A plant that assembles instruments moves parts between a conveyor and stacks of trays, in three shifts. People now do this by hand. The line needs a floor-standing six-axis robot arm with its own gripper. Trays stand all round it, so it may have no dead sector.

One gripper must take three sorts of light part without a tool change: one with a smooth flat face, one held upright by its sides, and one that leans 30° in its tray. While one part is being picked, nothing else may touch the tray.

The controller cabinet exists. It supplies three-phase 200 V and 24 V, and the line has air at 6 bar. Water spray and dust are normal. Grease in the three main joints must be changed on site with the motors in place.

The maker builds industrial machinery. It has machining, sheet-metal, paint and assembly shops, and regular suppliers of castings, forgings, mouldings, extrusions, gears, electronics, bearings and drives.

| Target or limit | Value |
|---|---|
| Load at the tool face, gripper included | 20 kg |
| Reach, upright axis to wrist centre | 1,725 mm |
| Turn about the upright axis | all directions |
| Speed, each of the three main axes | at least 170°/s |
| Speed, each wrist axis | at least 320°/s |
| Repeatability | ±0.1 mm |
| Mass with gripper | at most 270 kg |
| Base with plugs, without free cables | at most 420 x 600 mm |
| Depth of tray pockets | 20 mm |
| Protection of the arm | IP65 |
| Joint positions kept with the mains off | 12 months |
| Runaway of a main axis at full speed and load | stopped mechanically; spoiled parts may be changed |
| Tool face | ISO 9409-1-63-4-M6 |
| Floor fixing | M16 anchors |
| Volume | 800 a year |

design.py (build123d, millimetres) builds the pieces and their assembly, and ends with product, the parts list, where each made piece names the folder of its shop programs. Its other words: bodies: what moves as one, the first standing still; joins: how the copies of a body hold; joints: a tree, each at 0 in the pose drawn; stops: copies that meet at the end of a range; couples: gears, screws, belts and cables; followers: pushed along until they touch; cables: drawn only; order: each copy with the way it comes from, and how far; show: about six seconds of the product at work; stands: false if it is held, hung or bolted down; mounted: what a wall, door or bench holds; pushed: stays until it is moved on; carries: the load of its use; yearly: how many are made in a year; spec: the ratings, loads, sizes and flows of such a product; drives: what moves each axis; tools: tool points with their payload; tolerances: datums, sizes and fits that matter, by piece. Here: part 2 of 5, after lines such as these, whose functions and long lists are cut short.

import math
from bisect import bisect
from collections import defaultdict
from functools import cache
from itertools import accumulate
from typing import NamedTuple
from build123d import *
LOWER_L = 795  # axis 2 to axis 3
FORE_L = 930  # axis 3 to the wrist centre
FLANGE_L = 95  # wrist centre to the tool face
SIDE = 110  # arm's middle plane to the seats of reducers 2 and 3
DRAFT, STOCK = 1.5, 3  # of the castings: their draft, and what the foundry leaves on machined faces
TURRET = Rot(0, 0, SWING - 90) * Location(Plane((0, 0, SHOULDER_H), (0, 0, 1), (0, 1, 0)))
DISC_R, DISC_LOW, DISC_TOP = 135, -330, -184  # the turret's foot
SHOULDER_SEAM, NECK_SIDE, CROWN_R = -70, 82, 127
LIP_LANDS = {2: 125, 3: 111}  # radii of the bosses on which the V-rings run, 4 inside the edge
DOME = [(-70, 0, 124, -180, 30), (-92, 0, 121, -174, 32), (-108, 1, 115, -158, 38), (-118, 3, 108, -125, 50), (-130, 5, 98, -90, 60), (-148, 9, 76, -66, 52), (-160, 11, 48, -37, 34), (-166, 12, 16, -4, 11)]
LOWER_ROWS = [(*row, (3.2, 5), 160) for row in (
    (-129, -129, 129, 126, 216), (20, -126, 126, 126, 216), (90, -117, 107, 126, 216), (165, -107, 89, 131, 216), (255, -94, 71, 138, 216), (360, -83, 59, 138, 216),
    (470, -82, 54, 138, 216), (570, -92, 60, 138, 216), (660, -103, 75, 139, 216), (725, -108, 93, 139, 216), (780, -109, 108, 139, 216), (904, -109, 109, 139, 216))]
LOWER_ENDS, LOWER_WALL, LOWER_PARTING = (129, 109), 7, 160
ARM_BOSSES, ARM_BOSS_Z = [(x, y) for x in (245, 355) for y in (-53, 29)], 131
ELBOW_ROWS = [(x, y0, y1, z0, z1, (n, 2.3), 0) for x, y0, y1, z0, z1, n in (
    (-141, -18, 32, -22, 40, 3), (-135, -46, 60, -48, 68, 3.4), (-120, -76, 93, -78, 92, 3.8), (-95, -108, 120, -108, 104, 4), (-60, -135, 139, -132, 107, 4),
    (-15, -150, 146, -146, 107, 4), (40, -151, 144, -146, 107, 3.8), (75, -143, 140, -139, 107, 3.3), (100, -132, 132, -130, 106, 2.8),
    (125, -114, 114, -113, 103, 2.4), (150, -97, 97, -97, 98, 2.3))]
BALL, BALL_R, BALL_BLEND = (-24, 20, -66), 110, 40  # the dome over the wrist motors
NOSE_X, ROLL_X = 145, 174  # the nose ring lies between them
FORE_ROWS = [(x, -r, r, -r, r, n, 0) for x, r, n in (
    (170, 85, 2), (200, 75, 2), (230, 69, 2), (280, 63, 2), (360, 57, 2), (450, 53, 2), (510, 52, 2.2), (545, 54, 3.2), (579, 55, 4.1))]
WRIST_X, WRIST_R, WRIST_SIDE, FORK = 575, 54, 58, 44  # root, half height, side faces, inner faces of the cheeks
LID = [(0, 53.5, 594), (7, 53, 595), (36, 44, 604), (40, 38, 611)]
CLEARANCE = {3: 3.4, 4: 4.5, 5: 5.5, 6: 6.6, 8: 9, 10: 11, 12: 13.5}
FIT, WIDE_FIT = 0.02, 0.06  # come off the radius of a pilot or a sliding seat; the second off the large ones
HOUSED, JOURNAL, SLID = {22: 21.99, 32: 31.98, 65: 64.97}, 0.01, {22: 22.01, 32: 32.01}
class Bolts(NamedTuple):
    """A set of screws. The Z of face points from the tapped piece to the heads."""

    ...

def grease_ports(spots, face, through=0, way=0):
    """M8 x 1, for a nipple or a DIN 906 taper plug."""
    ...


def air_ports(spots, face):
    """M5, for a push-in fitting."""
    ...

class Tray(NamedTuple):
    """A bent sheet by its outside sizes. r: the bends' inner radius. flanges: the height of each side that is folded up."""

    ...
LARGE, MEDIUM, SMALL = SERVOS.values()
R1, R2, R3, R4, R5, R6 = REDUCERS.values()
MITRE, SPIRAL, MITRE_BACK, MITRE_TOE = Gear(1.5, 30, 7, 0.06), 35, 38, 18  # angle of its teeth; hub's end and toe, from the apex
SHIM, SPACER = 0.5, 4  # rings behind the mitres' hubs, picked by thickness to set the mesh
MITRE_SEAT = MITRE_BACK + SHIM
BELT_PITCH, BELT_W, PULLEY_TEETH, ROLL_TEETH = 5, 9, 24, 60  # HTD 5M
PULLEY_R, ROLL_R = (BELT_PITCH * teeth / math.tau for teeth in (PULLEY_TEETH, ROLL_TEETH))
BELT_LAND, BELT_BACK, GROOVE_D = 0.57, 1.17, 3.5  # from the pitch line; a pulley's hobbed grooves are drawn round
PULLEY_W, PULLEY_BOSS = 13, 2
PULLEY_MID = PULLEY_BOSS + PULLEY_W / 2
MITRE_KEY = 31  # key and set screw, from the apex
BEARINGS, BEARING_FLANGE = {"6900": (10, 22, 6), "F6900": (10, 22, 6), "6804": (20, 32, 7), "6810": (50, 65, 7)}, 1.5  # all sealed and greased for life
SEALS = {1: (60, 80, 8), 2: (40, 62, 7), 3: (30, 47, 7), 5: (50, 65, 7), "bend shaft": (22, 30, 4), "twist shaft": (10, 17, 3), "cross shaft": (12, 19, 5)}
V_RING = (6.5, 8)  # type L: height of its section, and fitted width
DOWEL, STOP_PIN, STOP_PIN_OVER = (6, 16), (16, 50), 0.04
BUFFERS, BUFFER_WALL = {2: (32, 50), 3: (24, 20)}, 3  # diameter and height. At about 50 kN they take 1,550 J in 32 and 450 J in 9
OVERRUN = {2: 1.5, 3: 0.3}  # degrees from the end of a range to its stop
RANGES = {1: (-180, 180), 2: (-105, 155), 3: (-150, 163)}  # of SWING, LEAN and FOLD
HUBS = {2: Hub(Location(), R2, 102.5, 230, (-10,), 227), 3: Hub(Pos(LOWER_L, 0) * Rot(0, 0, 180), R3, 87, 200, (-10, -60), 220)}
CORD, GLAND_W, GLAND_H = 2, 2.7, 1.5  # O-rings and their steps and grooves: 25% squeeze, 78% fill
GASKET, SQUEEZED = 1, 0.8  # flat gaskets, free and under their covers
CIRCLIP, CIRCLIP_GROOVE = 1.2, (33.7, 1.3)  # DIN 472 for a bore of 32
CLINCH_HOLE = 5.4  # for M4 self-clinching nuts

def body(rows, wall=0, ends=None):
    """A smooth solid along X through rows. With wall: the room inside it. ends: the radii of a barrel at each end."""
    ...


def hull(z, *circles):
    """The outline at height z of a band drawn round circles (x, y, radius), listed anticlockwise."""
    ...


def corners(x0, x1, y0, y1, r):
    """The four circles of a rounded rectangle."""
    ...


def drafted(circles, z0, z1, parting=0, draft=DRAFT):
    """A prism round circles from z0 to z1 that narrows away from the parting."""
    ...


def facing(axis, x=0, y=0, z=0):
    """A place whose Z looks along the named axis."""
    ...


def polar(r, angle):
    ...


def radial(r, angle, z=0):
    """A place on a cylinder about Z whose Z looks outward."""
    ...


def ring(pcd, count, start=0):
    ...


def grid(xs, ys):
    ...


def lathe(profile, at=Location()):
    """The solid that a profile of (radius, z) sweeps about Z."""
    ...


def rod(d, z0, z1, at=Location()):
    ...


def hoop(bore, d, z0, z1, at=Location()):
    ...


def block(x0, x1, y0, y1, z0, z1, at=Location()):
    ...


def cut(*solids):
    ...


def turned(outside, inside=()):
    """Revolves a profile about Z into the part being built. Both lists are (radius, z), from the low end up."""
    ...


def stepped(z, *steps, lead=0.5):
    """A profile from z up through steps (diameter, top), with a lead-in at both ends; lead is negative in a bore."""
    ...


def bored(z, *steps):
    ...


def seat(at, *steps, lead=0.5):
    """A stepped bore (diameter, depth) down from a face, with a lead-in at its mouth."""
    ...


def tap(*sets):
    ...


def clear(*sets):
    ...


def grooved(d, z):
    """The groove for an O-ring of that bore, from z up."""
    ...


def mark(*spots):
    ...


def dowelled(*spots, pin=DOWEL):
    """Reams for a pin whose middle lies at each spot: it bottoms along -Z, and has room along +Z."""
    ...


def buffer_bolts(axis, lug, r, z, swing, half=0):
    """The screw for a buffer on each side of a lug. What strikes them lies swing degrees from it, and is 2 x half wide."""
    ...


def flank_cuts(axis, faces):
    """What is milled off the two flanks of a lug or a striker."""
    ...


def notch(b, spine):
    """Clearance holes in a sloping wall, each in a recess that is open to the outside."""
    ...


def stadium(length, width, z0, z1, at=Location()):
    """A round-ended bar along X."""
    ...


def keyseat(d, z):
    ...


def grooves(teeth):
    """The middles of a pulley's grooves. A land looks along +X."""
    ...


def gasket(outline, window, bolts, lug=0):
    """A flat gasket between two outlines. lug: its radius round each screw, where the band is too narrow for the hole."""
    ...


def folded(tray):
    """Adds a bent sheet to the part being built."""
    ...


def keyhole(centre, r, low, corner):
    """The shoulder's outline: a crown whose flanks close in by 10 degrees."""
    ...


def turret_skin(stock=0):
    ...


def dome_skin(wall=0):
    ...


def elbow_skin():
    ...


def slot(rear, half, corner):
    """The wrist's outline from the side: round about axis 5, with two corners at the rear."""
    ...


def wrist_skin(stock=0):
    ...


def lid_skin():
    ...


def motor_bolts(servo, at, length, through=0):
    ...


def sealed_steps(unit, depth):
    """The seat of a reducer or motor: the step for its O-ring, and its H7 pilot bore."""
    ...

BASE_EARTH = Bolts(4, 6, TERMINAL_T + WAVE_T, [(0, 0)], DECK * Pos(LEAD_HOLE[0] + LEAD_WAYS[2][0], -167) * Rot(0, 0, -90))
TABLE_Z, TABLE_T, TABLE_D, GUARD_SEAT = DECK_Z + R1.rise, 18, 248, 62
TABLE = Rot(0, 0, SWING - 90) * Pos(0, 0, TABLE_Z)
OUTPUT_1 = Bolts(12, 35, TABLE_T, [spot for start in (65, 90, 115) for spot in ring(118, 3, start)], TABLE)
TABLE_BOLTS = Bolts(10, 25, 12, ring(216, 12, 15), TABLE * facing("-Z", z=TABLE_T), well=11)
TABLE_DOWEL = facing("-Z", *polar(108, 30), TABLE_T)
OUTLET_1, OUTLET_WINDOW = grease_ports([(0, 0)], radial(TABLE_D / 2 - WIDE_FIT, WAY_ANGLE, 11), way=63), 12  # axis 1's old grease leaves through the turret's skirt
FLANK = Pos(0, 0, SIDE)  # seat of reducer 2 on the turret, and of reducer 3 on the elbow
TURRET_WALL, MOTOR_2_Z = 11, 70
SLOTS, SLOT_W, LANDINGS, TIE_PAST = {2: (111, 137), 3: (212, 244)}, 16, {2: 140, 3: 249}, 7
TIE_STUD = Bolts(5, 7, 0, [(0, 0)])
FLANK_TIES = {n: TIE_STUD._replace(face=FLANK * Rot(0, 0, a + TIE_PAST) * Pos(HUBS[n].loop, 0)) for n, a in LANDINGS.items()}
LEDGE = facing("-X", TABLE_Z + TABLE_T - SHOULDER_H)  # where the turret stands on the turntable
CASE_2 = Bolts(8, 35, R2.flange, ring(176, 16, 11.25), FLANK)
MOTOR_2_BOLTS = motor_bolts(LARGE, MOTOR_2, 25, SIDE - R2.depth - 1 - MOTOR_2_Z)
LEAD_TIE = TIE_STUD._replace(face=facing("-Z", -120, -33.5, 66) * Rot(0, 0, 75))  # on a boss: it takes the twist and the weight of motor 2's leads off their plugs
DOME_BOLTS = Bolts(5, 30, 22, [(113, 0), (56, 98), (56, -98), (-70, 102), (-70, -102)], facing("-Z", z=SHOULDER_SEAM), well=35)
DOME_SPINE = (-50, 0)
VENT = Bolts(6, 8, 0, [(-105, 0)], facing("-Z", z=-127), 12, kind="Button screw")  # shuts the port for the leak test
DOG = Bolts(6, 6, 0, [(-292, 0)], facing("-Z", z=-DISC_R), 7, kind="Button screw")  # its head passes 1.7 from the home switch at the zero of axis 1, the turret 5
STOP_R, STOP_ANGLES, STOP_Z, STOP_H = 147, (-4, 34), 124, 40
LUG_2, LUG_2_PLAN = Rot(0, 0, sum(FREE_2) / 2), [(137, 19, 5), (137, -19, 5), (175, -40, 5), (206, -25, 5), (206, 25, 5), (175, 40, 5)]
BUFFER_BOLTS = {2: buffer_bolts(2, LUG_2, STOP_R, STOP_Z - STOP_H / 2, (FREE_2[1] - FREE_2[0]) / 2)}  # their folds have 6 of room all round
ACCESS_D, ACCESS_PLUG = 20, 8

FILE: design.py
ACCESS = [facing("+X", math.floor(math.sqrt((CROWN_R - 2) ** 2 - (abs(y) + ACCESS_D / 2) ** 2)), y, z) for y, z in OUTPUT_1.spots]
# Axis 2 is greased at the ear on the crown, and vented at the plug beside it. Slanted drillings lead from both behind the reducer
EAR_R, EAR_ANGLE, EAR_D, EAR_SLANT, WAY_MOUTH = 136, 55, 22, 10, (72, 0, 87.5)
SLANTED_WAYS = [(35, 16, 52), (EAR_ANGLE, 14, 72)]  # angle on the crown, slant, length
CROWN_WAYS = [grease_ports([(0, 0)], Rot(0, 0, angle) * Pos(WAY_MOUTH) * Rot(0, slant, 0) * facing("+X", long), way=long) for angle, slant, long in SLANTED_WAYS]
GREASE_2 = grease_ports([(0, 0)], Rot(0, 0, EAR_ANGLE) * Pos(EAR_R, 0) * Rot(0, -EAR_SLANT, 0) * facing("-Z", z=2.5), way=71)  # it meets the cross drilling behind the thread
CROWN_PORTS = [GREASE_2, *CROWN_WAYS]
PLUG_WELLS, PLUG_WELL_D = [b.face * Pos(0, 0, 1) for b in CROWN_PORTS], 12  # sink the slanted threads into the full wall
TURRET_MARK, SKIRT_WINDOW = radial(LIP_LANDS[2], -90, 98), TURRET.inverse() * TABLE * OUTLET_1.face
TURRET_TAPS = [CASE_2, MOTOR_2_BOLTS, LEAD_TIE, DOME_BOLTS, DOG, *BUFFER_BOLTS[2], FLANK_TIES[2], *CROWN_PORTS, TABLE_BOLTS.within(TURRET)]
LUG_1_PLAN, LUG_1_W = [(-272, 150, 3), (-272, 130, 3), (-242, 130, 3), (-256, 150, 3)], 24  # it passes over the home switch and meets the lever of axis 1's stop
MOTOR_2_STEPS = [(LARGE.pilot, 7), (SEALS[2][1], 15), (R2.shank + 6, 20)]


def curved_slot(r, angles, z0, z1, at=Location()):
    """A slot for the harness along an arc about Z."""
    with BuildPart() as way:
        with BuildSketch(Plane.XY.offset(z0)):
            SlotArc(Edge.make_circle(r, start_angle=angles[0], end_angle=angles[1]), SLOT_W)
        extrude(amount=z1 - z0)
    return way.part.moved(at)


def turret_body(stock=0):
    with BuildPart() as turret:
        add(turret_skin(stock))
        add([drafted(plan, NECK_SIDE - 20, top).moved(LUG_2) for plan, top in ((LUG_2_PLAN, STOP_Z - 1), (corners(115, 145, -16, 16, 4), SIDE - 3))])
        add(drafted(LUG_1_PLAN, -LUG_1_W / 2, LUG_1_W / 2))
        add(drafted([(*polar(r, EAR_ANGLE), EAR_D / 2) for r in (CROWN_R - TURRET_WALL, EAR_R)], 0, NECK_SIDE, draft=1.1))
    return turret.part


def turret_room(stock=0):
    ledge = LEDGE.position.X
    with BuildPart() as room:
        add(drafted(keyhole(0, DOME[0][2] + 2 - TURRET_WALL, ledge + 5, 20), SHOULDER_SEAM + TURRET_WALL, MOTOR_2_Z + 2))
        add(drafted(keyhole(0, DOME[0][2] - TURRET_WALL - 1, DOME[0][3] + TURRET_WALL, 20), SHOULDER_SEAM - stock, -50, draft=0))
        add(lathe([(0, -5), (94, -5), (94, 24), (120, 28), (116, 46), (100, 66), (74, 77), (0, 77)], facing("+X", ledge)))
        cut(rod(180, MOTOR_2_Z - stock, SIDE))
        cut(*[rod(20, -22, stock + 1, at) for at in DOME_BOLTS.places()])
        cut(*[rod(ACCESS_D + 10, -ACCESS_PLUG - 1, 12, at) for at in ACCESS])
        cut(rod(18, -10, stock, LEAD_TIE.face), *[rod(20, -45, 0, b.face) for b in CROWN_WAYS])
        add(curved_slot(HUBS[2].loop + 0.7, SLOTS[2], MOTOR_2_Z, SIDE + stock))
    return room.part


@cache
def make_turret():
    with BuildPart() as turret:
        add(turret_body())
        cut(turret_room())
        cut(rod(2 * DISC_R - 14, 8, 70, LEDGE), seat(LEDGE * Pos(0, 0, 8), (TABLE_D, 8), lead=0))
        cut(seat(FLANK, *sealed_steps(R2, R2.depth + 1), lead=0))
        cut(seat(facing("-Z", z=MOTOR_2_Z), *MOTOR_2_STEPS))
        cut(*flank_cuts(2, [b.face for b in BUFFER_BOLTS[2]]))
        cut(*[rod(ACCESS_D, -20, 15, at) for at in ACCESS], rod(OUTLET_WINDOW, -1, 15, SKIRT_WINDOW))
        cut(*[lathe([(0, -0.3 * PLUG_WELL_D), (PLUG_WELL_D / 2, 0), (PLUG_WELL_D / 2, 10), (0, 10)], at) for at in PLUG_WELLS])
        dowelled(TURRET.inverse() * TABLE * TABLE_DOWEL)
        mark(TURRET_MARK)
        tap(*TURRET_TAPS)
    return turret.part


def buffer_shape(axis):
    d, high = BUFFERS[axis]
    hole, bore = CLEARANCE[BUFFER_BOLTS[axis][0].d] / 2, d / 2 - BUFFER_WALL
    return [(d / 2, 0), *stepped(0, (d, high))[2:]], [(hole, 0), (hole, BUFFER_WALL), (bore, BUFFER_WALL), (bore, high)]


@cache
def make_buffer(axis):
    with BuildPart() as cup:
        turned(*buffer_shape(axis))
    return cup.part


def make_stop_buffer():
    return make_buffer(2)


def make_elbow_buffer():
    return make_buffer(3)


def dome_body():
    with BuildPart() as dome:
        add(dome_skin())
        add(Solid.make_loft([hull(-90, *corners(-172, -95, -56, 56, 14)), hull(-124, *corners(-167, -140, -46, 46, 12))], ruled=True))  # swell over the harness
        add(drafted([(*VENT.spots[0], 9)], VENT.face.position.Z, -115, draft=8))
    return dome.part


def dome_bosses(stock=0):
    return [rod(18, -stock, 70, at) for at in DOME_BOLTS.places()]


def dome_room():
    with BuildPart() as room:
        add(dome_skin(5))
        add(Solid.make_loft([hull(-88, *corners(-166, -101, -51, 51, 9)), hull(-119, *corners(-162, -142, -42, 42, 8))], ruled=True))
        cut(*dome_bosses(), rod(16, -VENT.through, 0, VENT.places()[0]))
    return room.part


@cache
def make_shoulder_cover():
    with BuildPart() as cover:
        add(dome_body())
        cut(dome_room())
        notch(DOME_BOLTS, DOME_SPINE)
        tap(VENT)
    return cover.part


def make_shoulder_gasket():
    _, centre, r, low, corner = DOME[0]
    return gasket(hull(0, *keyhole(centre, r, low, corner)), hull(0, *keyhole(centre, r - 7, low + 7, corner - 7)), DOME_BOLTS, 8.5)


# ================================================================ lower arm
CARRIER_Z, HUB_Z = SIDE + R2.rise, 182  # output faces, seats of their pressure rings
RIM_Z, WEB_Z, LOOP_ROOF, LOOP_W, WELL_WALL, HUB_BOSS_R, GREASE_ROOF = SIDE + 2, 168, 206, 18, 11, 22, 171
DOOR, RIB_W = (2, 42), 14  # the harness leaves each drum for the arm between these y
# The roof over each loop carries the arm. At the shoulder it is 21 thick, against fatigue, but 14 at the earth screw's step, and its openings keep clear of where the flanks run in.
WINDOWS = {2: [(74, 90), (154, 184), (263, 279)], 3: [(48, 78), (154, 184), (250, 280)]}  # under the caps: through these the loops are laid, tied, greased and looked at
ROOF_TIE_ANGLES = {2: 62, 3: 35}  # each beside its first window
# Steel rings spread the screws' 40 and 25 kN to 115 MPa on the casting; friction then holds 4,600 and 1,800 N m
RING_T, CAP_T = 4, 3
OUTPUT_2 = Bolts(10, 40, HUB_Z + RING_T - CARRIER_Z, ring(102, 15), Pos(0, 0, CARRIER_Z))
OUTPUT_3 = Bolts(8, 35, HUB_Z + RING_T - CARRIER_Z, ring(80, 12), Pos(LOWER_L, 0, CARRIER_Z))
HUB_BOLTS = {2: OUTPUT_2, 3: OUTPUT_3}
CAP_BOLTS = {n: Bolts(4, 10, SQUEEZED + CAP_T, ring(2 * hub.rim - 10, 8, 22.5), Pos(hub.x, 0, hub.cap), kind="Button screw") for n, hub in HUBS.items()}
STOP_RADII = (127, 167)
STOP_BOLTS = Bolts(10, 50, 29, ring(2 * STOP_R, 30, -21)[:2], facing("-Z", z=STOP_Z), well=11)
STOP_PAD = [(*polar(STOP_R, a), 20) for a in (1, 29)]
STOP_PINS = [facing("-Z", x, y, STOP_Z) for x, y, _ in STOP_PAD]  # these take the blow, and the screws hold the block down
STOP_PIN_BORES = (16, 16.1)  # in the block: the first pin is tight and locates it, the second has room for the error in pitch
STOP_PIN_FIT = {"size": "H7", "position": 0.02}  # each pair of holes is fine-bored in one set-up, so that the pins share the blow
ARM_MOUNTS = Bolts(10, 12, 0, [(x, -y) for x, y in ARM_BOSSES], facing("-Z", z=ARM_BOSS_Z))  # left free for the user's fittings
ARM_PAD_Z = 219
ARM_HOLDERS = [Pos(x, -12, ARM_PAD_Z) for x in (290, 550)]
ARM_HOLDER_BOLTS = [Bolts(5, 12, 5, grid((0,), (-21, 21)), at) for at in ARM_HOLDERS]
ROOF_TIES = [TIE_STUD._replace(face=hub.at * Rot(0, 0, ROOF_TIE_ANGLES[n]) * facing("-Z", hub.loop, 0, LOOP_ROOF), through=hub.cap - LOOP_ROOF) for n, hub in HUBS.items()]
EARTH_WINDOW, EARTH_ANGLE, EARTH_Z = WINDOWS[2][1], 140, HUBS[2].cap - 7  # a step at the end of a window
ARM_EARTH = BASE_EARTH._replace(face=Rot(0, 0, EARTH_ANGLE) * Pos(HUBS[2].loop, 0, EARTH_Z) * Rot(0, 0, 96), through=EARTH_Z - LOOP_ROOF)
HUB_PLUGS = grease_ports([(hub.x, 0) for hub in HUBS.values()], Pos(0, 0, HUB_Z + 3), HUB_Z + 3 - GREASE_ROOF)  # outlets for the old grease; a key reaches the screws of the input gears through them
STRIKER, STRIKER_ANGLE, STRIKE_R, STRIKE_Z = (120, 163, 38), 30, 142, 123.5  # of axis 3's stop: its radii and width, its place on the hub, and where it meets a buffer
STRIKER_AT = HUBS[3].at * Rot(0, 0, STRIKER_ANGLE)
STRIKER_FACES = [STRIKER_AT * facing("-Z", z=STRIKE_Z) * facing(way, STRIKE_R, side * STRIKER[2] / 2) for side, way in ((1, "+Y"), (-1, "-Y"))]
ARM_MARKS = [Pos(hub.x, 0) * radial(hub.rim, angle, 126) for hub, angle in zip(HUBS.values(), (-90, 90))]
LOWER_TAPS = [HUB_PLUGS, *CAP_BOLTS.values(), STOP_BOLTS, ARM_MOUNTS, *ARM_HOLDER_BOLTS, *ROOF_TIES, ARM_EARTH]


def lower_body(stock=0):
    near, far, wide = STRIKER
    with BuildPart() as arm:
        add(body(LOWER_ROWS, ends=LOWER_ENDS))
        add([drafted([(hub.x, 0, hub.rim + 1)], RIM_Z - stock, hub.cap + stock, LOWER_PARTING, 1.1) for hub in HUBS.values()])
        add([drafted([(x, y, 13)], ARM_BOSS_Z - stock, 144, LOWER_PARTING, 6) for x, y in ARM_BOSSES])
        add(drafted(STOP_PAD, STOP_Z - stock, 150, LOWER_PARTING, 3))
        add(drafted(corners(near, far, -wide / 2 - STOCK, wide / 2 + STOCK, 3), RIM_Z - stock, LOWER_PARTING - 2, LOWER_PARTING).moved(STRIKER_AT))
        add(drafted(corners(HUBS[3].loop, near + 10, -wide / 2 - 2, wide / 2 + 2, 3), SIDE + V_RING[1] + 1, LOWER_PARTING - 4, LOWER_PARTING).moved(STRIKER_AT))  # ties it to the drum
        add([drafted([(0, -21, 14), (0, 21, 14)], -12, stock, -20, 6).moved(at) for at in ARM_HOLDERS])
    return arm.part


def lower_room(stock=0):
    near, far, wide = STRIKER
    with BuildPart() as room:
        add(body(LOWER_ROWS[2:-2], LOWER_WALL))
        cut(drafted(STOP_PAD, STOP_Z, 158, draft=3), *[rod(20, ARM_BOSS_Z, 155, Pos(x, y)) for x, y in ARM_BOSSES])
        cut(drafted(corners(near - 25, far + 12, -1.25 * wide, 1.25 * wide, 12), RIM_Z, 156, draft=3).moved(STRIKER_AT))
        cut(*[stadium(60, 18, -18, 0, at * Rot(0, 0, 90)) for at in ARM_HOLDERS])
        for hub in HUBS.values():
            inner, outer = 2 * hub.loop - LOOP_W, 2 * hub.loop + LOOP_W
            cut(rod(2 * hub.rim, WEB_Z, hub.cap, hub.at))
            add([rod(outer, RIM_Z - stock, WEB_Z, hub.at), hoop(inner, outer, WEB_Z, LOOP_ROOF, hub.at), block(hub.loop - 5, hub.rim + 5, *DOOR, WEB_Z, LOOP_ROOF, hub.at)])
            cut(*[block(inner / 2 - 2, hub.rim, -RIB_W / 2, RIB_W / 2, WEB_Z, hub.cap, hub.at * Rot(0, 0, a)) for a in hub.ribs])
            cut(rod(hub.unit.out + 16, CARRIER_Z - 5 - stock, WEB_Z, hub.at))
            add(rod(2 * HUB_BOSS_R, RIM_Z, GREASE_ROOF, hub.at))
    return room.part


def hub_well(hub, stock=0):
    """The hollow under a cap, with a raised seat for the pressure ring."""
    land, r = hub.unit.out / 2, hub.loop - LOOP_W / 2 - WELL_WALL
    return lathe([(0, HUB_Z + 3), (HUB_BOSS_R - 0.1, HUB_Z + 3), (HUB_BOSS_R, HUB_Z + stock), (land, HUB_Z + stock), (land + 1, HUB_Z - 1), (r - 4, HUB_Z - 1), (r, HUB_Z + 3), (r + 1, hub.cap + 5), (0, hub.cap + 5)], hub.at)


@cache
def make_lower_arm():
    with BuildPart() as arm:
        add(lower_body())
        cut(lower_room())
        for n, hub in HUBS.items():
            cut(hub_well(hub), hoop(hub.seat, 2 * hub.rim + 6, SIDE, SIDE + V_RING[1], hub.at), seat(facing("-Z", hub.x, 0, CARRIER_Z - 5), (hub.unit.out, 5)))
            cut(*[curved_slot(hub.loop, angles, LOOP_ROOF, hub.cap, hub.at) for angles in WINDOWS[n]])
        cut(curved_slot(HUBS[2].loop, (EARTH_ANGLE, EARTH_WINDOW[0]), EARTH_Z, HUBS[2].cap))
        cut(*flank_cuts(3, STRIKER_FACES))
        clear(OUTPUT_2, OUTPUT_3)
        dowelled(*STOP_PINS, pin=STOP_PIN)
        mark(*ARM_MARKS)
        tap(*LOWER_TAPS)
    return arm.part


def pressure_ring(bolts, thick):
    r = math.hypot(*bolts.spots[0])
    with BuildPart() as washer:
        with BuildSketch():
            Circle(r + 1.25 * bolts.d)
            Circle(r - 1.25 * bolts.d, mode=Mode.SUBTRACT)
        extrude(amount=thick)
        clear(bolts.within(bolts.face))
    return washer.part


def make_shoulder_ring():
    return pressure_ring(OUTPUT_2, RING_T)


def make_elbow_ring():
    return pressure_ring(OUTPUT_3, RING_T)


def hub_cap(axis):
    with BuildPart() as cap:
        with BuildSketch():
            Circle(HUBS[axis].rim)
        extrude(amount=CAP_T)
        clear(CAP_BOLTS[axis].within(CAP_BOLTS[axis].face))
    return cap.part


def make_shoulder_cap():
    return hub_cap(2)


def make_elbow_cap():
    return hub_cap(3)


def cap_gasket(axis):
    return gasket(Wire.make_circle(HUBS[axis].rim), Wire.make_circle(HUBS[axis].loop + SLOT_W / 2), CAP_BOLTS[axis])


def make_shoulder_cap_gasket():
    return cap_gasket(2)


def make_elbow_cap_gasket():
    return cap_gasket(3)


def make_stop_block():
    with BuildPart() as stop:
        with BuildSketch() as plan:
            Circle(STOP_RADII[1])
            Circle(STOP_RADII[0], mode=Mode.SUBTRACT)
            Polygon((0, 0), *(polar(300, -a) for a in STOP_ANGLES[::-1]), align=None, mode=Mode.INTERSECT)
            fillet(plan.vertices(), 3)
            for (x, y, _), d in zip(STOP_PAD, STOP_PIN_BORES):
                with Locations((x, -y)):
                    Circle(d / 2, mode=Mode.SUBTRACT)
        extrude(amount=STOP_H)
        clear(STOP_BOLTS.within(STOP_BOLTS.face))
    return stop.part


# ================================================================ elbow, axes 3 and 4
ELBOW_WALL, COVER_WALL, MOTOR_3_Z = 7, 5, 77
SEAM_TILT = 25  # the cover parts from the housing on a slant, so that the wrist motors go in as one group
SEAM = Pos(0, 0, -40) * Rot(0, SEAM_TILT, 0) * Rot(180, 0, 0)
BULKHEAD_X, NOSE_BORE = 128, 160
MOTOR_3 = Pos(0, 0, MOTOR_3_Z) * Rot(0, 0, 180)
ELBOW_FLOOR, FLOOR_D = facing("-Z", z=MOTOR_3_Z), 206
PLATE_X, PLATE_T, FOOT_BAR = 52, 10, (16, 66, 24)  # the plate of motors 5 and 6, and a plate's foot
ROLL_PLATE_X = PLATE_X + PLATE_T + FOOT_BAR[0]  # motor 4's plate
BELT_4, BELT_5, BELT_6 = 82.5, 82.5, 102.5  # centre distances in the elbow
WRIST_MOTORS = {4: facing("+X", ROLL_PLATE_X, BELT_4) * Rot(0, 0, -90), 5: facing("+X", PLATE_X, -BELT_5) * Rot(0, 0, -90), 6: facing("+X", PLATE_X, 0, -BELT_6)}
WRIST_MOTOR_BOLTS = {n: motor_bolts(SMALL, at, 16, PLATE_T) for n, at in WRIST_MOTORS.items()}
# Belts 4 and 5 are tensioned by sliding each plate's foot along its two dowels; its screws look at the open side.
FEET = {n: ELBOW_FLOOR * Pos(ROLL_PLATE_X - FOOT_BAR[0] / 2, y) for n, y in ((4, -36), (5, 36))}
FOOT_TRAVEL, FOOT_DOWELS = 4, grid((0,), (-24, 24))
# Motor 6 stands outside the seam and slides in its plate; its nuts lie in pockets that keep them from turning.
TAKE_UP, NUT_POCKET, NUT_FLOOR = 2, (13, 8.2), 4
SLIDE = WRIST_MOTORS[6] * Rot(0, 0, 90)  # X along the belt
BELT_WINDOW = (90, 60)  # the belts pass over the shafts' ends through it
JUNCTION, JUNCTION_SIZE = ELBOW_FLOOR * Pos(-82, -6), (26, 52, 32)
RACK = facing("+Y", 0, 156, 30)  # the pads on top of the elbow
CASE_3 = Bolts(6, 30, R3.flange, ring(147, 16, 11.25), FLANK)
MOTOR_3_BOLTS = motor_bolts(MEDIUM, MOTOR_3, 25, SIDE - R3.depth - 1 - MOTOR_3_Z)
# Axis 3 is greased at a boss on the elbow's back, through a drilling that ends behind the reducer
GREASE_3, GREASE_BOSS = grease_ports([(0, 0)], radial(123.5, 180, 94), way=68), (corners(-123.5, -95, -11, 11, 4), 80, 104)
FIXTURE_HOLES = Bolts(6, 0, SIDE - MOTOR_3_Z - 5, ring(188, 2, 90), facing("-Z", z=SIDE))  # hold it while its floor is milled; each lies in a dimple, and is dry at both ends
FOOT_BOLTS = Bolts(6, 35, FOOT_BAR[2], grid((0,), (-8, 8)))
PLATE_BOLTS = {n: Bolts(6, 25, FOOT_BAR[0], [(y, 0) for _, y in FOOT_DOWELS], FEET[n] * facing(way, side * FOOT_BAR[0] / 2, 0, 17), PLATE_T) for n, way, side in ((4, "-X", 1), (5, "+X", -1))}
JUNCTION_BOLTS = Bolts(4, 10, 4, grid((0,), (-31, 31)), JUNCTION)
NOSE_BOLTS = Bolts(6, 20, 9, ring(179, 8, 22.5), facing("+X", NOSE_X), NOSE_X - BULKHEAD_X, 25)
NOSE_DOWEL = NOSE_BOLTS.face * Pos(89.5, 0)
COVER_BOLTS = Bolts(5, 12, 4, [(124, 63), (124, -63), (140, 0), (55, 124), (55, -121), (-35, 131), (-35, -130), (-120, 55), (-108, -78)], SEAM, well=75)
RACK_BOLTS = Bolts(6, 12, 2, grid((-30, 55), (-20, 20)), RACK)
# Axis 3's stop: the lower arm's striker meets a buffer on either side of a lug beside the nose. At full speed the loaded forearm, its rotor and its fall bring 285 J.
# That is spent at 165.6 degrees, with the wrist still 8 or more from the turret. After such a crash reducer 4 and its screws are checked
FREE_3 = (STRIKER_ANGLE + RANGES[3][1] + OVERRUN[3] - 180, STRIKER_ANGLE + RANGES[3][0] - OVERRUN[3] + 180)
LUG_3, LUG_3_PLAN, LUG_3_TOP = Rot(0, 0, sum(FREE_3) / 2), [(118, 14, 3), (118, -14, 3), (156, -24, 3), (156, 24, 3)], 136
LUG_3_PLINTH = [(100, 38, 8), (100, -38, 8), (156, -24, 6), (156, 24, 6)]
BUFFER_BOLTS[3] = buffer_bolts(3, LUG_3, STRIKE_R, STRIKE_Z, (FREE_3[1] - FREE_3[0]) / 2, STRIKER[2] / 2)
ELBOW_MARK = radial(LIP_LANDS[3] - 1.5, 90, 104)
ELBOW_TAPS = [CASE_3, MOTOR_3_BOLTS, GREASE_3, *(FOOT_BOLTS._replace(face=at) for at in FEET.values()), JUNCTION_BOLTS, NOSE_BOLTS, COVER_BOLTS, RACK_BOLTS, *BUFFER_BOLTS[3], FLANK_TIES[3]]
MOTOR_3_STEPS = [(MEDIUM.pilot, 7), (SEALS[3][1], 15), (R3.shank + 6, 19)]
PLATE, ROLL_PLATE = facing("+X", PLATE_X), facing("+X", ROLL_PLATE_X)
PLATE_TAPS = {n: [b[n].within(at) for b in (PLATE_BOLTS, WRIST_MOTOR_BOLTS)] for n, at in ((4, ROLL_PLATE), (5, PLATE))}


def beyond_seam(z):
    """All that lies on the cover's side of the seam, from z outward."""
    return block(-300, 300, -300, 300, z, 300, SEAM)


def rack_pads():
    return [drafted(corners(x - 12, x + 12, 128, RACK.position.Y + 4, 4), -10, 64) for x in (-30, 55)]


def elbow_body(stock=0):
    with BuildPart() as elbow:
        add(elbow_skin())
        add(drafted([(0, 0, LIP_LANDS[3])], MOTOR_3_Z - 25, SIDE + stock))
        add([drafted(LUG_3_PLINTH, 20, SIDE - 1).moved(LUG_3), drafted(LUG_3_PLAN, SIDE - 5, LUG_3_TOP).moved(LUG_3)])
        add([*rack_pads(), drafted(*GREASE_BOSS)])
    return elbow.part


def elbow_hollow(wall):
    with BuildPart() as room:
        add(body(ELBOW_ROWS[1:], wall))
        cut(block(BULKHEAD_X, 200, -200, 200, -200, 200))
    return room.part


def elbow_room(stock=0):
    with BuildPart() as room:
        add(elbow_hollow(ELBOW_WALL))
        cut(rod(FLOOR_D, MOTOR_3_Z - stock, SIDE), *rack_pads(), drafted(*GREASE_BOSS))
        cut(*[drafted([(x, y, 9), (1.25 * x, 1.25 * y, 14)], -18, 8, draft=0).moved(SEAM) for x, y in COVER_BOLTS.spots])
        add(curved_slot(HUBS[3].loop + 0.7, SLOTS[3], MOTOR_3_Z - 5, SIDE + stock))
        add([lathe([(0, 0), (6.5, 0), (8, 10), (0, 10)], at) for at in FIXTURE_HOLES.places(FIXTURE_HOLES.grip)])
    return room.part


@cache
def make_elbow_housing():
    with BuildPart() as elbow:
        add(elbow_body())
        cut(elbow_room())
        cut(beyond_seam(0), block(NOSE_X, 200, -200, 200, -200, 200), block(-60, 80, -50, 50, 0, 10, RACK))
        cut(seat(facing("+X", NOSE_X), (NOSE_BORE, 20)), seat(FLANK, *sealed_steps(R3, R3.depth + 1), lead=0))
        cut(seat(ELBOW_FLOOR, *MOTOR_3_STEPS), *flank_cuts(3, [b.face for b in BUFFER_BOLTS[3]]))
        dowelled(NOSE_DOWEL, *(at * Pos(spot) for at in FEET.values() for spot in FOOT_DOWELS))
        clear(FIXTURE_HOLES)
        mark(ELBOW_MARK)
        tap(*ELBOW_TAPS)
    return elbow.part


def ball(r):
    return Solid.make_sphere(r).moved(Pos(*BALL) * Rot(0, -90, 0))


def cover_body(stock=0):
    with BuildPart() as cover:
        add(elbow_skin())
        add(ball(BALL_R))
        fillet(cover.faces().filter_by(GeomType.SPHERE).edges().filter_by(GeomType.BSPLINE), BALL_BLEND)
        add(beyond_seam(-stock), mode=Mode.INTERSECT)
        cut(*[drafted([(x, y, 5.5), (1.3 * x, 1.3 * y, 8)], COVER_BOLTS.grip + 2, 80, draft=-1.1).moved(SEAM) for x, y in COVER_BOLTS.spots[:-2]])  # recesses for the screws on the flanks
    return cover.part.moved(SEAM.inverse())


def cover_room():
    with BuildPart() as room:
        add(elbow_hollow(COVER_WALL))
        add(ball(BALL_R - COVER_WALL))
        add(beyond_seam(-STOCK - 1), mode=Mode.INTERSECT)
        cut(*[drafted([(x, y, 10), (1.25 * x, 1.25 * y, 14)], -8, 90, draft=0).moved(SEAM) for x, y in COVER_BOLTS.spots])
    return room.part.moved(SEAM.inverse())


@cache
def make_elbow_cover():
    with BuildPart() as cover:
        add(cover_body())
        cut(cover_room())
        clear(COVER_BOLTS.within(SEAM))
    return cover.part


def make_elbow_gasket():
    with BuildPart() as sheet:
        extrude(make_elbow_cover().faces().filter_by(Plane.XY).sort_by(Axis.Z)[0], GASKET, (0, 0, 1))
    return sheet.part


def make_motor_plate():
    (long, wide), slide = BELT_WINDOW, PLATE.inverse() * SLIDE
    with BuildPart() as plate:
        with BuildSketch() as outline:
            Polygon((-3, MOTOR_3_Z), (-69, MOTOR_3_Z), (-69, 42), (-116, 32), (-116, -32), (-32, -66), (-32, -135.5), (32, -135.5), (32, -66), (46, -40), (46, 30), (26, 48), (-3, 48), align=None)
            fillet(outline.vertices(), 4)
            with Locations((0, (wide - long) / 2)):
                SlotOverall(long, wide, 90, mode=Mode.SUBTRACT)
            with Locations((-BELT_5, 0)):
                Circle(SMALL.pilot / 2, mode=Mode.SUBTRACT)
        extrude(amount=PLATE_T)
        cut(stadium(SMALL.pilot + TAKE_UP, SMALL.pilot, 0, PLATE_T, slide))
        for spot in WRIST_MOTOR_BOLTS[6].spots:
            cut(stadium(CLEARANCE[SMALL.screw] + TAKE_UP, CLEARANCE[SMALL.screw], 0, PLATE_T, slide * Pos(spot)))
            cut(stadium(*NUT_POCKET, NUT_FLOOR, PLATE_T, slide * Pos(spot)))
        tap(*PLATE_TAPS[5])
    return plate.part


def make_roll_motor_plate():
    with BuildPart() as plate:
        with BuildSketch() as outline:  # its inner edge leaves room to slip the belt over the roll pulley
            Polygon((69, MOTOR_3_Z), (3, MOTOR_3_Z), (3, 52), (22, 52), (51, 23), (51, -32), (116, -32), (116, 32), (69, 50), align=None)
            fillet(outline.vertices(), 4)
            with Locations((BELT_4, 0)):
                Circle(SMALL.pilot / 2, mode=Mode.SUBTRACT)
        extrude(amount=PLATE_T)
        tap(*PLATE_TAPS[4])
    return plate.part


FOOT_SLOTS = [(FOOT_BOLTS.spots, CLEARANCE[FOOT_BOLTS.d], FOOT_BAR[2]), (FOOT_DOWELS, DOWEL[0] + 0.05, DOWEL[1] / 2 + 1)]  # spots, width, depth


@cache
def make_plate_foot():
    with BuildPart() as foot:
        Box(*FOOT_BAR, align=(Align.CENTER, Align.CENTER, Align.MIN))
        cut(*[stadium(wide + FOOT_TRAVEL, wide, 0, deep, Pos(spot) * Rot(0, 0, 90)) for spots, wide, deep in FOOT_SLOTS for spot in spots])
        clear(PLATE_BOLTS[5].within(FEET[5]))
    return foot.part


# Reducer 4 stands with its output on the nose ring, and its case turns with the forearm
FORE_X = ROLL_X + 1
REDUCER_4, NOSE, ROLL_PULLEY = facing("-X", FORE_X), facing("+X", NOSE_X), facing("+X", 94)
CASE_4 = Bolts(6, 35, R4.flange, ring(138, 12, 15), REDUCER_4)
OUTPUT_4 = Bolts(8, 25, 12, ring(78, 10), REDUCER_4 * Pos(0, 0, R4.rise))
INPUT_4 = Bolts(3, 16, 11, ring(36.5, 6), REDUCER_4 * Pos(0, 0, R4.rise + R4.nose), well=13)
ROLL_PULLEY_SHAPE = (stepped(0, (2 * (ROLL_R - BELT_LAND), PULLEY_W), (48, 27)), bored(0, (80, 8), (27, 24), (R4.shank, 27)))
NOSE_SHAPE = (stepped(-20, (NOSE_BORE - 2 * WIDE_FIT, 0), (200, 2))[:-2] + [(100, 1), (84, ROLL_X - NOSE_X)],
              bored(-20, (50, -8), (R4.out, -5), (140, 2.5), (R4.od, 8), (156, ROLL_X - NOSE_X)))
NOSE_GROOVE = (round(NOSE_BORE - 2 * GLAND_H), -11)  # for the O-ring on its spigot: diameter, and lower side
ZERO_NOTCH = (28, 83, 19, 3)  # the recess for axis 4's zero gauge, at the seam on the cover's side: width, radius of its flat, its floor, corner radius
NOSE_MARK = radial(ZERO_NOTCH[1], -90, 24)


def make_roll_pulley():
    with BuildPart() as wheel:
        turned(*ROLL_PULLEY_SHAPE)
        cut(*[rod(GROOVE_D, 0, PULLEY_W, Pos(spot)) for spot in grooves(ROLL_TEETH)])
        clear(INPUT_4.within(ROLL_PULLEY))
    return wheel.part

def make_nose_ring():
    wide, flat, floor, r = ZERO_NOTCH
    with BuildPart() as nose:
        turned(*NOSE_SHAPE)
        cut(drafted(corners(-wide / 2, wide / 2, -100, -flat, r), floor, ROLL_X - NOSE_X, draft=0))
        grooved(*NOSE_GROOVE)
        clear(NOSE_BOLTS.within(NOSE), OUTPUT_4.within(NOSE))
        dowelled(NOSE.inverse() * NOSE_DOWEL)
        mark(NOSE_MARK)
    return nose.part


# ================================================================ forearm and its two shafts
APEX_5, APEX_6 = FORE_L - 289, FORE_L - 239  # the mitre pairs at the wrist's root
FORE_WALL, ROOT_L, SNOUT_D, SNOUT_X = 5, 34, 54, APEX_5 - MITRE_BACK
SNOUT_STEPS = [(SLID[32], SPACER + 7), (SEALS["bend shaft"][1], 19), (28, 45)]
BEARING_DISC, DISC_D, DISC_T = facing("+X", FORE_X + R4.depth + 1), 106, 9
DISC_SHAPE = (stepped(0, (DISC_D + 0.09, DISC_T)), bored(0, (32 + FIT, DISC_T)))
FORE_STEPS = [*sealed_steps(R4, R4.depth + 1), (DISC_D, R4.depth + 1 + DISC_T), (100, ROOT_L + 3)]
WRIST_BOLTS = Bolts(8, 25, 12, ring(114, 4, 45), facing("-X", WRIST_X))
WRIST_DOWEL, FORE_MARK = WRIST_BOLTS.face * Pos(44, 0), facing("+X") * radial(78, -90, 190)
CUFF_POCKET = (510, WRIST_X - WRIST_BOLTS.grip, 29.5, 33, 4)  # for the heads: from and to x, wall, floor, corner radius
# Each shaft is located by the bearing behind its mitre, and floats at the rear. The two whirl at 10,600 rpm; they run at 6,000 at most, 1.5 apart.
TUBE_X, SPINDLE_X, TAIL_X = 78, 62, APEX_6 + MITRE_SEAT + SPACER  # rear ends of the two shafts, and the twist shaft's bearing in the wrist
TUBE_L, SPINDLE_L = APEX_5 - MITRE_TOE - TUBE_X, TAIL_X + BEARINGS["6900"][2] - SPINDLE_X
TUBE_SHOULDERS = (BEARING_DISC.position.X + 8 - TUBE_X, SNOUT_X - SNOUT_STEPS[0][1] - TUBE_X)
NEEDLE, NEEDLE_SEAT, NEEDLE_WAY = (10, 14, 14), 13.97, (14.2, 171)  # HK1014 2RS, sealed and greased for life; its seat, and the drilling through which the front one is pushed in
TUBE_D, TUBE_BORE, SEAL_LAND = 22, 13, (21.9, 14)
TUBE_SHAPE = (stepped(0, (20 - FIT, TUBE_SHOULDERS[0] - 7), (20 + JOURNAL, TUBE_SHOULDERS[0]), (TUBE_D, TUBE_SHOULDERS[1] - SEAL_LAND[1]), (SEAL_LAND[0], TUBE_SHOULDERS[1]),
                      (20 + JOURNAL, TUBE_SHOULDERS[1] + 7), (20 - FIT, TUBE_L)),
              stepped(0, (NEEDLE_SEAT, NEEDLE[2]), (TUBE_BORE, TUBE_L - NEEDLE_WAY[1] - NEEDLE[2]), (NEEDLE_SEAT, TUBE_L - NEEDLE_WAY[1]), (NEEDLE_WAY[0], TUBE_L - SEALS["twist shaft"][2]),
                      (SEALS["twist shaft"][1], TUBE_L), lead=-0.3))
SPINDLE_SHAPE = (stepped(0, (10 - FIT, SPINDLE_L)),)  # cut from straight, hardened and ground shafting
TAIL_BOLT = Bolts(4, 8, 1, [(0, 0)], Pos(0, 0, SPINDLE_L))
TUBE_KEYS = (PULLEY_W / 2, APEX_5 - MITRE_KEY - TUBE_X)
SPINDLE_KEYS = (PULLEY_W / 2, APEX_6 + MITRE_KEY - SPINDLE_X)


def fore_room():
    with BuildPart() as room:
        add(body([(x, y0, y1, z0, z1, 2, mid) for x, y0, y1, z0, z1, _, mid in FORE_ROWS[1:6]] + [(x, -44, 44, -44, 44, 2, 0) for x in (505, 561)], FORE_WALL))
        cut(rod(R4.od, -ROOT_L, 0, REDUCER_4))
    return room.part


@cache
def make_forearm():
    with BuildPart() as arm:
        add(body(FORE_ROWS))
        add(block(FORE_X, WRIST_X, -100, 100, -100, 100), mode=Mode.INTERSECT)
        add(lathe([(0, -5), (SNOUT_D / 2 - FIT, -5), *stepped(0, (SNOUT_D - 2 * FIT, SNOUT_X - WRIST_X))[2:], (0, SNOUT_X - WRIST_X)], facing("+X", WRIST_X)))
        cut(fore_room())
        cut(seat(REDUCER_4, *FORE_STEPS, lead=0), seat(facing("+X", SNOUT_X), *SNOUT_STEPS))
        cut(rod(CIRCLIP_GROOVE[0], 0, CIRCLIP_GROOVE[1], facing("+X", SNOUT_X - SPACER)))
        x0, x1, wall, floor, r = CUFF_POCKET
        cut(*[drafted(corners(x0, x1, *sorted((y * wall, y * 70)), r), *sorted((z * floor, z * 70)), draft=0) for y, z in grid((-1, 1), (-1, 1))])
        clear(WRIST_BOLTS)
        dowelled(WRIST_DOWEL)
        mark(FORE_MARK)
        tap(CASE_4)
    return arm.part


def make_bearing_disc():
    with BuildPart() as disc:
        turned(*DISC_SHAPE)
    return disc.part


def make_bend_shaft():
    with BuildPart() as shaft:
        turned(*TUBE_SHAPE)
        cut(*[keyseat(20, z) for z in TUBE_KEYS])
    return shaft.part


def make_twist_shaft():
    with BuildPart() as shaft:
        turned(*SPINDLE_SHAPE)
        cut(*[keyseat(10, z) for z in SPINDLE_KEYS])
        tap(TAIL_BOLT)
    return shaft.part


# ================================================================ wrist, axes 5 and 6
NEAR, FAR = facing("-Z", z=-WRIST_SIDE), Pos(0, 0, WRIST_SIDE)  # the side faces
QUILLS = [FAR * Pos(APEX_5, 0), NEAR * Pos(APEX_6, 0), NEAR * Pos(FORE_L, 0)]  # each carries a cross shaft
QUILL_D, THROAT_X, GEARBOX_X = 50, FORE_L - 106, 727
TAIL_SEAT = facing("-X", GEARBOX_X)
# The flange of the twist shaft's bearing lies in a recess under a screwed retainer, and so takes thrust both ways. A rubber cap shuts the bore behind it
RETAINER = (20, 44, 2)  # bore, diameter, thickness
RETAINER_BOLTS = Bolts(4, 10, RETAINER[2], ring(35, 3), facing("-X", TAIL_X), kind="Button screw")
TAIL_STEPS, TAIL_CAP = [(RETAINER[1] + 2, TAIL_X - GEARBOX_X), (26, TAIL_X + BEARING_FLANGE - GEARBOX_X), (HOUSED[22], 23)], (22, 7)
QUILL_BOLTS = Bolts(4, 10, 5, ring(58, 4, 45), through=WRIST_SIDE - FORK)
QUILL_END, QUILL_TOP, END_FLOAT = -31, 18, 0.05
QUILL_SEATS = (MITRE_SEAT - WRIST_SIDE, QUILL_TOP - 6)  # undersides of its two bearings
QUILL_SEAL_Z, QUILL_GROOVE = 5, (round(QUILL_D - 2 * GLAND_H), -8)
QUILL_SHAPE = (stepped(QUILL_END, (QUILL_D - FIT, 0), (66, 5), (30, QUILL_TOP), lead=1),
               bored(QUILL_END, (40, QUILL_SEATS[0]), (SLID[22], QUILL_SEATS[0] + 6), (17, QUILL_SEAL_Z), (SEALS["cross shaft"][1], QUILL_SEATS[1] - END_FLOAT), (SLID[22], QUILL_TOP)))
CROSS_KEYS = (MITRE_KEY - WRIST_SIDE, QUILL_TOP + PULLEY_MID)
CROSS_SHAPE = ([*stepped(MITRE_TOE - WRIST_SIDE, (10 - FIT, QUILL_SEATS[0]), (10 + JOURNAL, QUILL_SEATS[0] + 6), (SEALS["cross shaft"][0], QUILL_SEATS[1]), lead=0.3),
                (5 + JOURNAL / 2, QUILL_SEATS[1]), *stepped(0, (10 + JOURNAL, QUILL_TOP), (10 - FIT, QUILL_TOP + PULLEY_BOSS + PULLEY_W))[2:]],)
CHEEK_LEDGE = 9
REDUCER_5 = facing("-Z", FORE_L, 0, FORK + CHEEK_LEDGE + R5.flange)
CASE_RINGS = {5: 64, 6: 56}  # bores of the O-rings under the cases of the wrist's reducers
CHEEK_SEAT = WRIST_SIDE - FORK - CHEEK_LEDGE
CHEEK_STEPS = [(R5.od, CHEEK_SEAT), (CASE_RINGS[5] + 2 * GLAND_W, CHEEK_SEAT + GLAND_H), (CASE_RINGS[5] + 0.5, 15)]
CASE_5 = Bolts(3, 16, R5.flange, ring(77, 12, 15), Pos(FORE_L, 0, FORK + CHEEK_LEDGE), CHEEK_LEDGE)
LID_BOLTS = Bolts(4, 12, 6, [*grid((643, 722, 808, 898), (-47.5, 47.5)), (FORE_L + 48, 0)], well=35)
WRIST_MARK = Pos(FORE_L, 0) * radial(WRIST_R, 90, -51)
LID_SPINE = (WRIST_X, FORE_L)
LID_PLUGS = Bolts(5, 4, 0, [(766, 0), (FORE_L - 20, 0), (FORE_L, 0)], Pos(0, 0, LID[-1][0]), 4, kind="Set screw")  # blank the holes through which the belt is checked
WRIST_HOLDERS = [facing("+Y", x, WRIST_R + 2, 0) for x in (612, 750)]
WRIST_HOLDER_BOLTS = [Bolts(5, 12, 5, grid((0,), (-27, 27)), at) for at in WRIST_HOLDERS]
HOLDER_PAD_T = 14  # keeps their holes blind, so that the wrist is tight without the hose pack
GREASE_5 = [grease_ports([(x, 0)], side, WRIST_SIDE - FORK) for x, side in ((705, FAR), (625, NEAR))]  # inlet and outlet of the mitres' room
# A roller on a swung arm tensions each wrist belt. Its frame lies on axis 5, with X toward the cross shaft
BELT_SIDES = {5: FAR * Pos(FORE_L, 0) * Rot(0, 0, 180), 6: NEAR * Pos(FORE_L, 0) * Rot(0, 0, 180)}
TENSION_PIVOT, TENSION_ARM, TENSION_ANGLES = (107, -30), (25, 13, 8), {5: 25, 6: 21}  # the pivot stands over the wall behind the fork
TENSION_BOLTS = {n: Bolts(5, 16, TENSION_ARM[2], [(0, 0)], at * Pos(TENSION_PIVOT) * Rot(0, 0, TENSION_ANGLES[n])) for n, at in BELT_SIDES.items()}
ROLLER_D, ROLLER_W, ROLLER_Z = 32, 11, CROSS_KEYS[1] - TENSION_ARM[2]  # the least diameter for the back of an HTD 5M belt
ROLLER_BOLT = Bolts(5, 25, ROLLER_Z - 1, [(TENSION_ARM[0], 0)], Pos(0, 0, TENSION_ARM[2]), TENSION_ARM[2])
WRIST_TAPS = [WRIST_BOLTS, RETAINER_BOLTS, CASE_5, *GREASE_5, *TENSION_BOLTS.values(),
              *(QUILL_BOLTS._replace(face=at) for at in QUILLS), *(LID_BOLTS._replace(face=at) for at in (NEAR, FAR)), *WRIST_HOLDER_BOLTS]
ROOT_STEPS = [(SNOUT_D + 2 * GLAND_W, GLAND_H), (SNOUT_D, 24)]


def wrist_body(stock=0):
    with BuildPart() as wrist:
        add(wrist_skin(stock))
        add([drafted(corners(at.position.X - 13, at.position.X + 13, 45, WRIST_R + 5, 2.5), -36, 36) for at in WRIST_HOLDERS])
    return wrist.part


def wrist_rooms(stock=0):
    """The gear room, the window behind the fork, and the fork's throat."""
    pads = [block(-9, 9, -FORK, FORK, -HOLDER_PAD_T, 0, at) for at in WRIST_HOLDERS]
    with BuildPart() as gears:
        add(drafted(corners(WRIST_X + 21, GEARBOX_X, -48.5, 48.5, 6), -FORK, FORK, draft=0))
        cut(pads[0])
    with BuildPart() as window:
        add(drafted(corners(GEARBOX_X + 13, THROAT_X - 8, -43.5, 43.5, 10), -WRIST_SIDE - 1 - 6 * stock, WRIST_SIDE + 1 + 6 * stock))
        add(drafted(corners(GEARBOX_X + 13, THROAT_X - 8, -48.5, 48.5, 6), -FORK, FORK, draft=0))
        cut(pads[1], rod(RETAINER[1] + 6, -TAIL_STEPS[-1][1], 0, TAIL_SEAT))
    throat = drafted(corners(THROAT_X, FORE_L + 90, -FORK, FORK, 6), -70, 70, draft=0).moved(Rot(90, 0, 0))
    return gears.part, window.part, throat


@cache
def make_wrist_housing():
    with BuildPart() as wrist:
        add(wrist_body())
        cut(*wrist_rooms())
        cut(*[block(-20, 20, -45, 45, 0, 10, at) for at in WRIST_HOLDERS])
        cut(seat(facing("-X", WRIST_X), *ROOT_STEPS, lead=0), seat(FAR * Pos(FORE_L, 0), *CHEEK_STEPS), *[seat(at, (QUILL_D, 15)) for at in QUILLS])
        cut(seat(TAIL_SEAT, *TAIL_STEPS, lead=0))
        dowelled(WRIST_DOWEL)
        mark(WRIST_MARK)
        tap(*WRIST_TAPS)
    return wrist.part


def make_bearing_retainer():
    bore, d, thick = RETAINER
    with BuildPart() as plate:
        with BuildSketch():
            Circle(d / 2)
            Circle(bore / 2, mode=Mode.SUBTRACT)
        extrude(amount=thick)
        clear(RETAINER_BOLTS.within(RETAINER_BOLTS.face))
    return plate.part


@cache
def make_tension_arm():
    long, wide, thick = TENSION_ARM
    with BuildPart() as arm:
        with BuildSketch():
            with Locations((long / 2, 0)):
                SlotCenterToCenter(long, wide)
            Circle(CLEARANCE[5] / 2, mode=Mode.SUBTRACT)
        extrude(amount=thick)
        tap(ROLLER_BOLT)
    return arm.part


@cache
def make_wrist_gasket():
    _, half, rear = LID[0]
    return gasket(hull(0, *slot(rear, half, half - 22)), hull(0, *slot(rear + 10.5, half - 10.5, half - 30)), LID_BOLTS)


def lid_room():
    with BuildPart() as room:
        add(Solid.make_loft([hull(z, *slot(rear, half, half - 18)) for z, half, rear in ((-3, 43.5, 603), (4, 43.3, 603.2), (33, 40.5, 607), (36, 37, 611))], ruled=True))
        cut(*[rod(13, 3.5, LID[-1][0], at) for at in LID_BOLTS.places()])
    return room.part


@cache
def make_wrist_cover():
    with BuildPart() as lid:
        add(lid_skin())
        cut(lid_room())
        notch(LID_BOLTS, LID_SPINE)
        tap(LID_PLUGS)
    return lid.part


@cache
def make_bearing_quill():
    with BuildPart() as quill:
        turned(*QUILL_SHAPE)
        grooved(*QUILL_GROOVE)
        clear(QUILL_BOLTS)
    return quill.part


@cache
def make_cross_shaft():
    with BuildPart() as shaft:
        turned(*CROSS_SHAPE)
        cut(*[keyseat(10, z) for z in CROSS_KEYS])
    return shaft.part


TILT_R, TILT_NECK, TILT_END, TILT_NOSE_R = 42, 36, 53, 41.8
REDUCER_6 = facing("+X", TILT_END)
# Seven screws of 13 kN on a steel ring hold 145 N m of axis 5 by friction, even greasy.
# The output's pilot centres the body, and a diamond pin on the screws' circle clocks it and takes 135 N m more
TILT_WALL, TILT_RING_T, TILT_CIRCLE = 6, 3, ring(32, 8)
OUTPUT_5 = Bolts(6, 16, TILT_WALL + TILT_RING_T, TILT_CIRCLE[1:], facing("-Z", z=REDUCER_5.position.Z - R5.rise))
TILT_PIN = OUTPUT_5.face * facing("-Z", *TILT_CIRCLE[0])  # pressed in until its tip is flush with the body's side
CASE_6 = Bolts(3, 20, R6.flange + 5, ring(77, 12, 15), REDUCER_6, well=6)
TILT_NEAR, TILT_FAR = [(HOUSED[65], 15), (60, TILT_R + OUTPUT_5.face.position.Z - TILT_WALL)], [(R5.out + 16, 5), (R5.out, 8)]
TILT_FRONT = [(R6.pilot, R6.depth + 0.2), (CASE_RINGS[6] + 2 * CORD, R6.depth + GLAND_H), (50, 38)]
GREASE_6 = [grease_ports([(6, 0)], facing(side, y=y), 14.5) for side, y in (("+Y", TILT_R), ("-Y", -TILT_R))]  # inlet and outlet of the last mitres' room
TILT_MARKS = [radial(TILT_R, 90, -20), REDUCER_6 * radial(TILT_NOSE_R, 0, -6)]
COLLAR_TOP = CASE_6.grip + CASE_6.well
COLLAR_SHAPE = (stepped(R6.flange, (R6.od + 2, COLLAR_TOP)), bored(R6.flange, (R6.out + 14.5, COLLAR_TOP)))


@cache
def make_tilt_body():
    with BuildPart() as tilt:
        with BuildSketch():
            Circle(TILT_R)
            split(bisect_by=Plane.YZ, keep=Keep.BOTTOM)
            Rectangle(TILT_NECK, 2 * TILT_R, align=(Align.MIN, Align.CENTER))
        extrude(amount=TILT_R, both=True)
        with BuildSketch(Plane.YZ.offset(TILT_NECK)):
            Circle(TILT_NOSE_R)
        extrude(amount=TILT_END - TILT_NECK)
        cut(seat(facing("-Z", z=-TILT_R), *TILT_NEAR), seat(Pos(0, 0, TILT_R), *TILT_FAR))
        cut(seat(REDUCER_6, *TILT_FRONT))
        clear(OUTPUT_5)
        dowelled(TILT_PIN)
        mark(*TILT_MARKS)
        tap(CASE_6, *GREASE_6)
    return tilt.part


def make_tilt_ring():
    return pressure_ring(OUTPUT_5._replace(spots=TILT_CIRCLE), TILT_RING_T)


# The tool face is ISO 9409-1-63-4-M6: 80 across, a 40 H7 recess, a 6 H7 dowel hole.
TOOL_FACE = facing("+X", FLANGE_L)
OUTPUT_6 = Bolts(5, 12, 5, ring(29, 8, 22.5), REDUCER_6 * Pos(0, 0, R6.rise), well=5)
TOOL_BOLTS = Bolts(6, 20, 12, ring(63, 4, 45), TOOL_FACE, well=40)
TOOL_DOWEL, FLANGE_MARK = (31.5, 0), radial(40, 0, -13)
FLANGE_SHAPE = (stepped(-22, (80 - 2 * FIT, 0), lead=1), bored(-22, (R6.out + 16, -18), (R6.out, -15), (0, -5), (40, 0)))
FLANGE_TAPS = [TOOL_BOLTS.within(TOOL_FACE)]


def make_wrist_collar():
    with BuildPart() as collar:
        turned(*COLLAR_SHAPE)
        clear(CASE_6.within(REDUCER_6))
    return collar.part


def make_tool_flange():
    with BuildPart() as flange:
        turned(*FLANGE_SHAPE)
        clear(OUTPUT_6.within(TOOL_FACE))
        cut(rod(DOWEL[0], -DOWEL[1] / 2, 0, Pos(*TOOL_DOWEL)))
        mark(FLANGE_MARK)
        tap(*FLANGE_TAPS)
    return flange.part


# ================================================================ bracket and boxes on the elbow
BRACKET = Tray(-87, 152, -50, 50, 2, 3, {"+Y": 64, "-Y": 64, "-X": 72})
TONGUE = (222, 84)  # its end and width
VALVE_BOX = Tray(-50, 96, -52, 52, 2, 2, {"+Y": 62, "-Y": 62, "-X": 33, "+X": 16})
VALVE_BOX_AT = RACK * facing("-Z", z=99)
BOX_BOLTS = [Bolts(4, 6, 2, [(x, 0) for x in (-32, 50)], RACK * facing(side, 0, y, 48), 2, kind="Button screw") for side, y in (("+Y", BRACKET.y1), ("-Y", BRACKET.y0))]
GATEWAY, GATEWAY_SIZE = RACK * Pos(28, 0, 99), (144, 84, 72)
GATEWAY_PORTS = [(-18, 44), (0, 22), (20, 14)]
GATEWAY_BOLTS = Bolts(4, 8, 2, grid((-52, 52), (-28, 28)), GATEWAY * Rot(180, 0, 0))
GAUGE, GAUGE_SIZE, GAUGE_WAY = RACK * facing("-X", VALVE_BOX.x0, 0, 83), (40, 30, 30), 8
GAUGE_BOLTS = Bolts(4, 8, VALVE_BOX.t, grid((-13, 13), (0,)), GAUGE * Rot(180, 0, 0))
VALVES = RACK * Pos(106, 0, BRACKET.t)
VALVE_BOLTS = Bolts(4, 8, 4, grid((-24, 24), (-36, 36)), VALVES, BRACKET.t)
TONGUE_HOLDER = RACK * Pos(205, 0, BRACKET.t)
TONGUE_BOLTS = Bolts(5, 14, 5, grid((0,), (-27, 27)), TONGUE_HOLDER)
TONGUE_NUTS = TONGUE_BOLTS._replace(face=TONGUE_HOLDER * Rot(180, 0, 0), grip=BRACKET.t)
INLET, INLET_D = facing("-X", BRACKET.x0, 0, 42), 26
CLINCHES = [at * Rot(180, 0, 0) for b in (*BOX_BOLTS, VALVE_BOLTS) for at in b.within(RACK).places(-BRACKET.t)]


def make_elbow_bracket():
    with BuildPart() as bracket:
        folded(BRACKET)
        add(block(BRACKET.x1, TONGUE[0], -TONGUE[1] / 2, TONGUE[1] / 2, 0, BRACKET.t))
        cut(rod(INLET_D, -BRACKET.t, 0, INLET))
        clear(RACK_BOLTS.within(RACK), TONGUE_NUTS.within(RACK))
        cut(*[rod(CLINCH_HOLE, -BRACKET.t, 0, at) for at in CLINCHES])
    return bracket.part


def make_valve_box():
    with BuildPart() as box:
        folded(VALVE_BOX)
        clear(*[b.within(VALVE_BOX_AT) for b in (*BOX_BOLTS, GATEWAY_BOLTS, GAUGE_BOLTS)])
        cut(rod(GAUGE_WAY, -VALVE_BOX.t, 0, VALVE_BOX_AT.inverse() * GAUGE))
    return box.part


# ================================================================ gripper: one suction head, one straight and one slanted pair of fingers
TOOL = TOOL_FACE * Rot(0, 180, 0)  # Z up, X toward the robot
ADAPTER_H, CARRIER_T = 52, 8
CARRIER = Pos(0, 0, -ADAPTER_H - CARRIER_T)
ADAPTER_SHAPE = (stepped(-ADAPTER_H, (92, 0), (40 - 2 * FIT, 4), lead=1), bored(-ADAPTER_H, (46, -10), (24, 4)))
CARRIER_BOLTS = Bolts(6, 16, CARRIER_T, ring(72, 4), facing("-Z", z=-ADAPTER_H))
CARRIER_DOWELS = [facing("-Z", side * 35, -side * 15, -ADAPTER_H) for side in (1, -1)]  # a round pin and a diamond pin
CARRIER_DIAMOND = Location(Plane(CARRIER_DOWELS[1].position, CARRIER_DOWELS[0].position - CARRIER_DOWELS[1].position, (0, 0, -1)))  # relieved toward the round one
ADAPTER_PORTS = [grease_ports([(0, 0)], radial(46, angle, -27), 24) for angle in (-73, -8)]  # spare ways into its bore, plugged
ADAPTER_TAPS = [CARRIER_BOLTS, *ADAPTER_PORTS]
LIFTS = [CARRIER * facing("-Z", x, y) for x, y in ((-24, -60), (62, -60), (98, 36))]  # depths
LIFT_SIZE, LIFT_FACE, STROKE = (64, 33, 105), 117, 75  # a head that is run out stands 24 or more below the other two
LIFT_PORTS = air_ports([(-12.5, -18), (12.5, -80)], facing("+Y", y=LIFT_SIZE[1] / 2))
LIFT_BOLTS = Bolts(5, 16, CARRIER_T, grid((-12, 12), (-10, 10)), Rot(180, 0, 0))
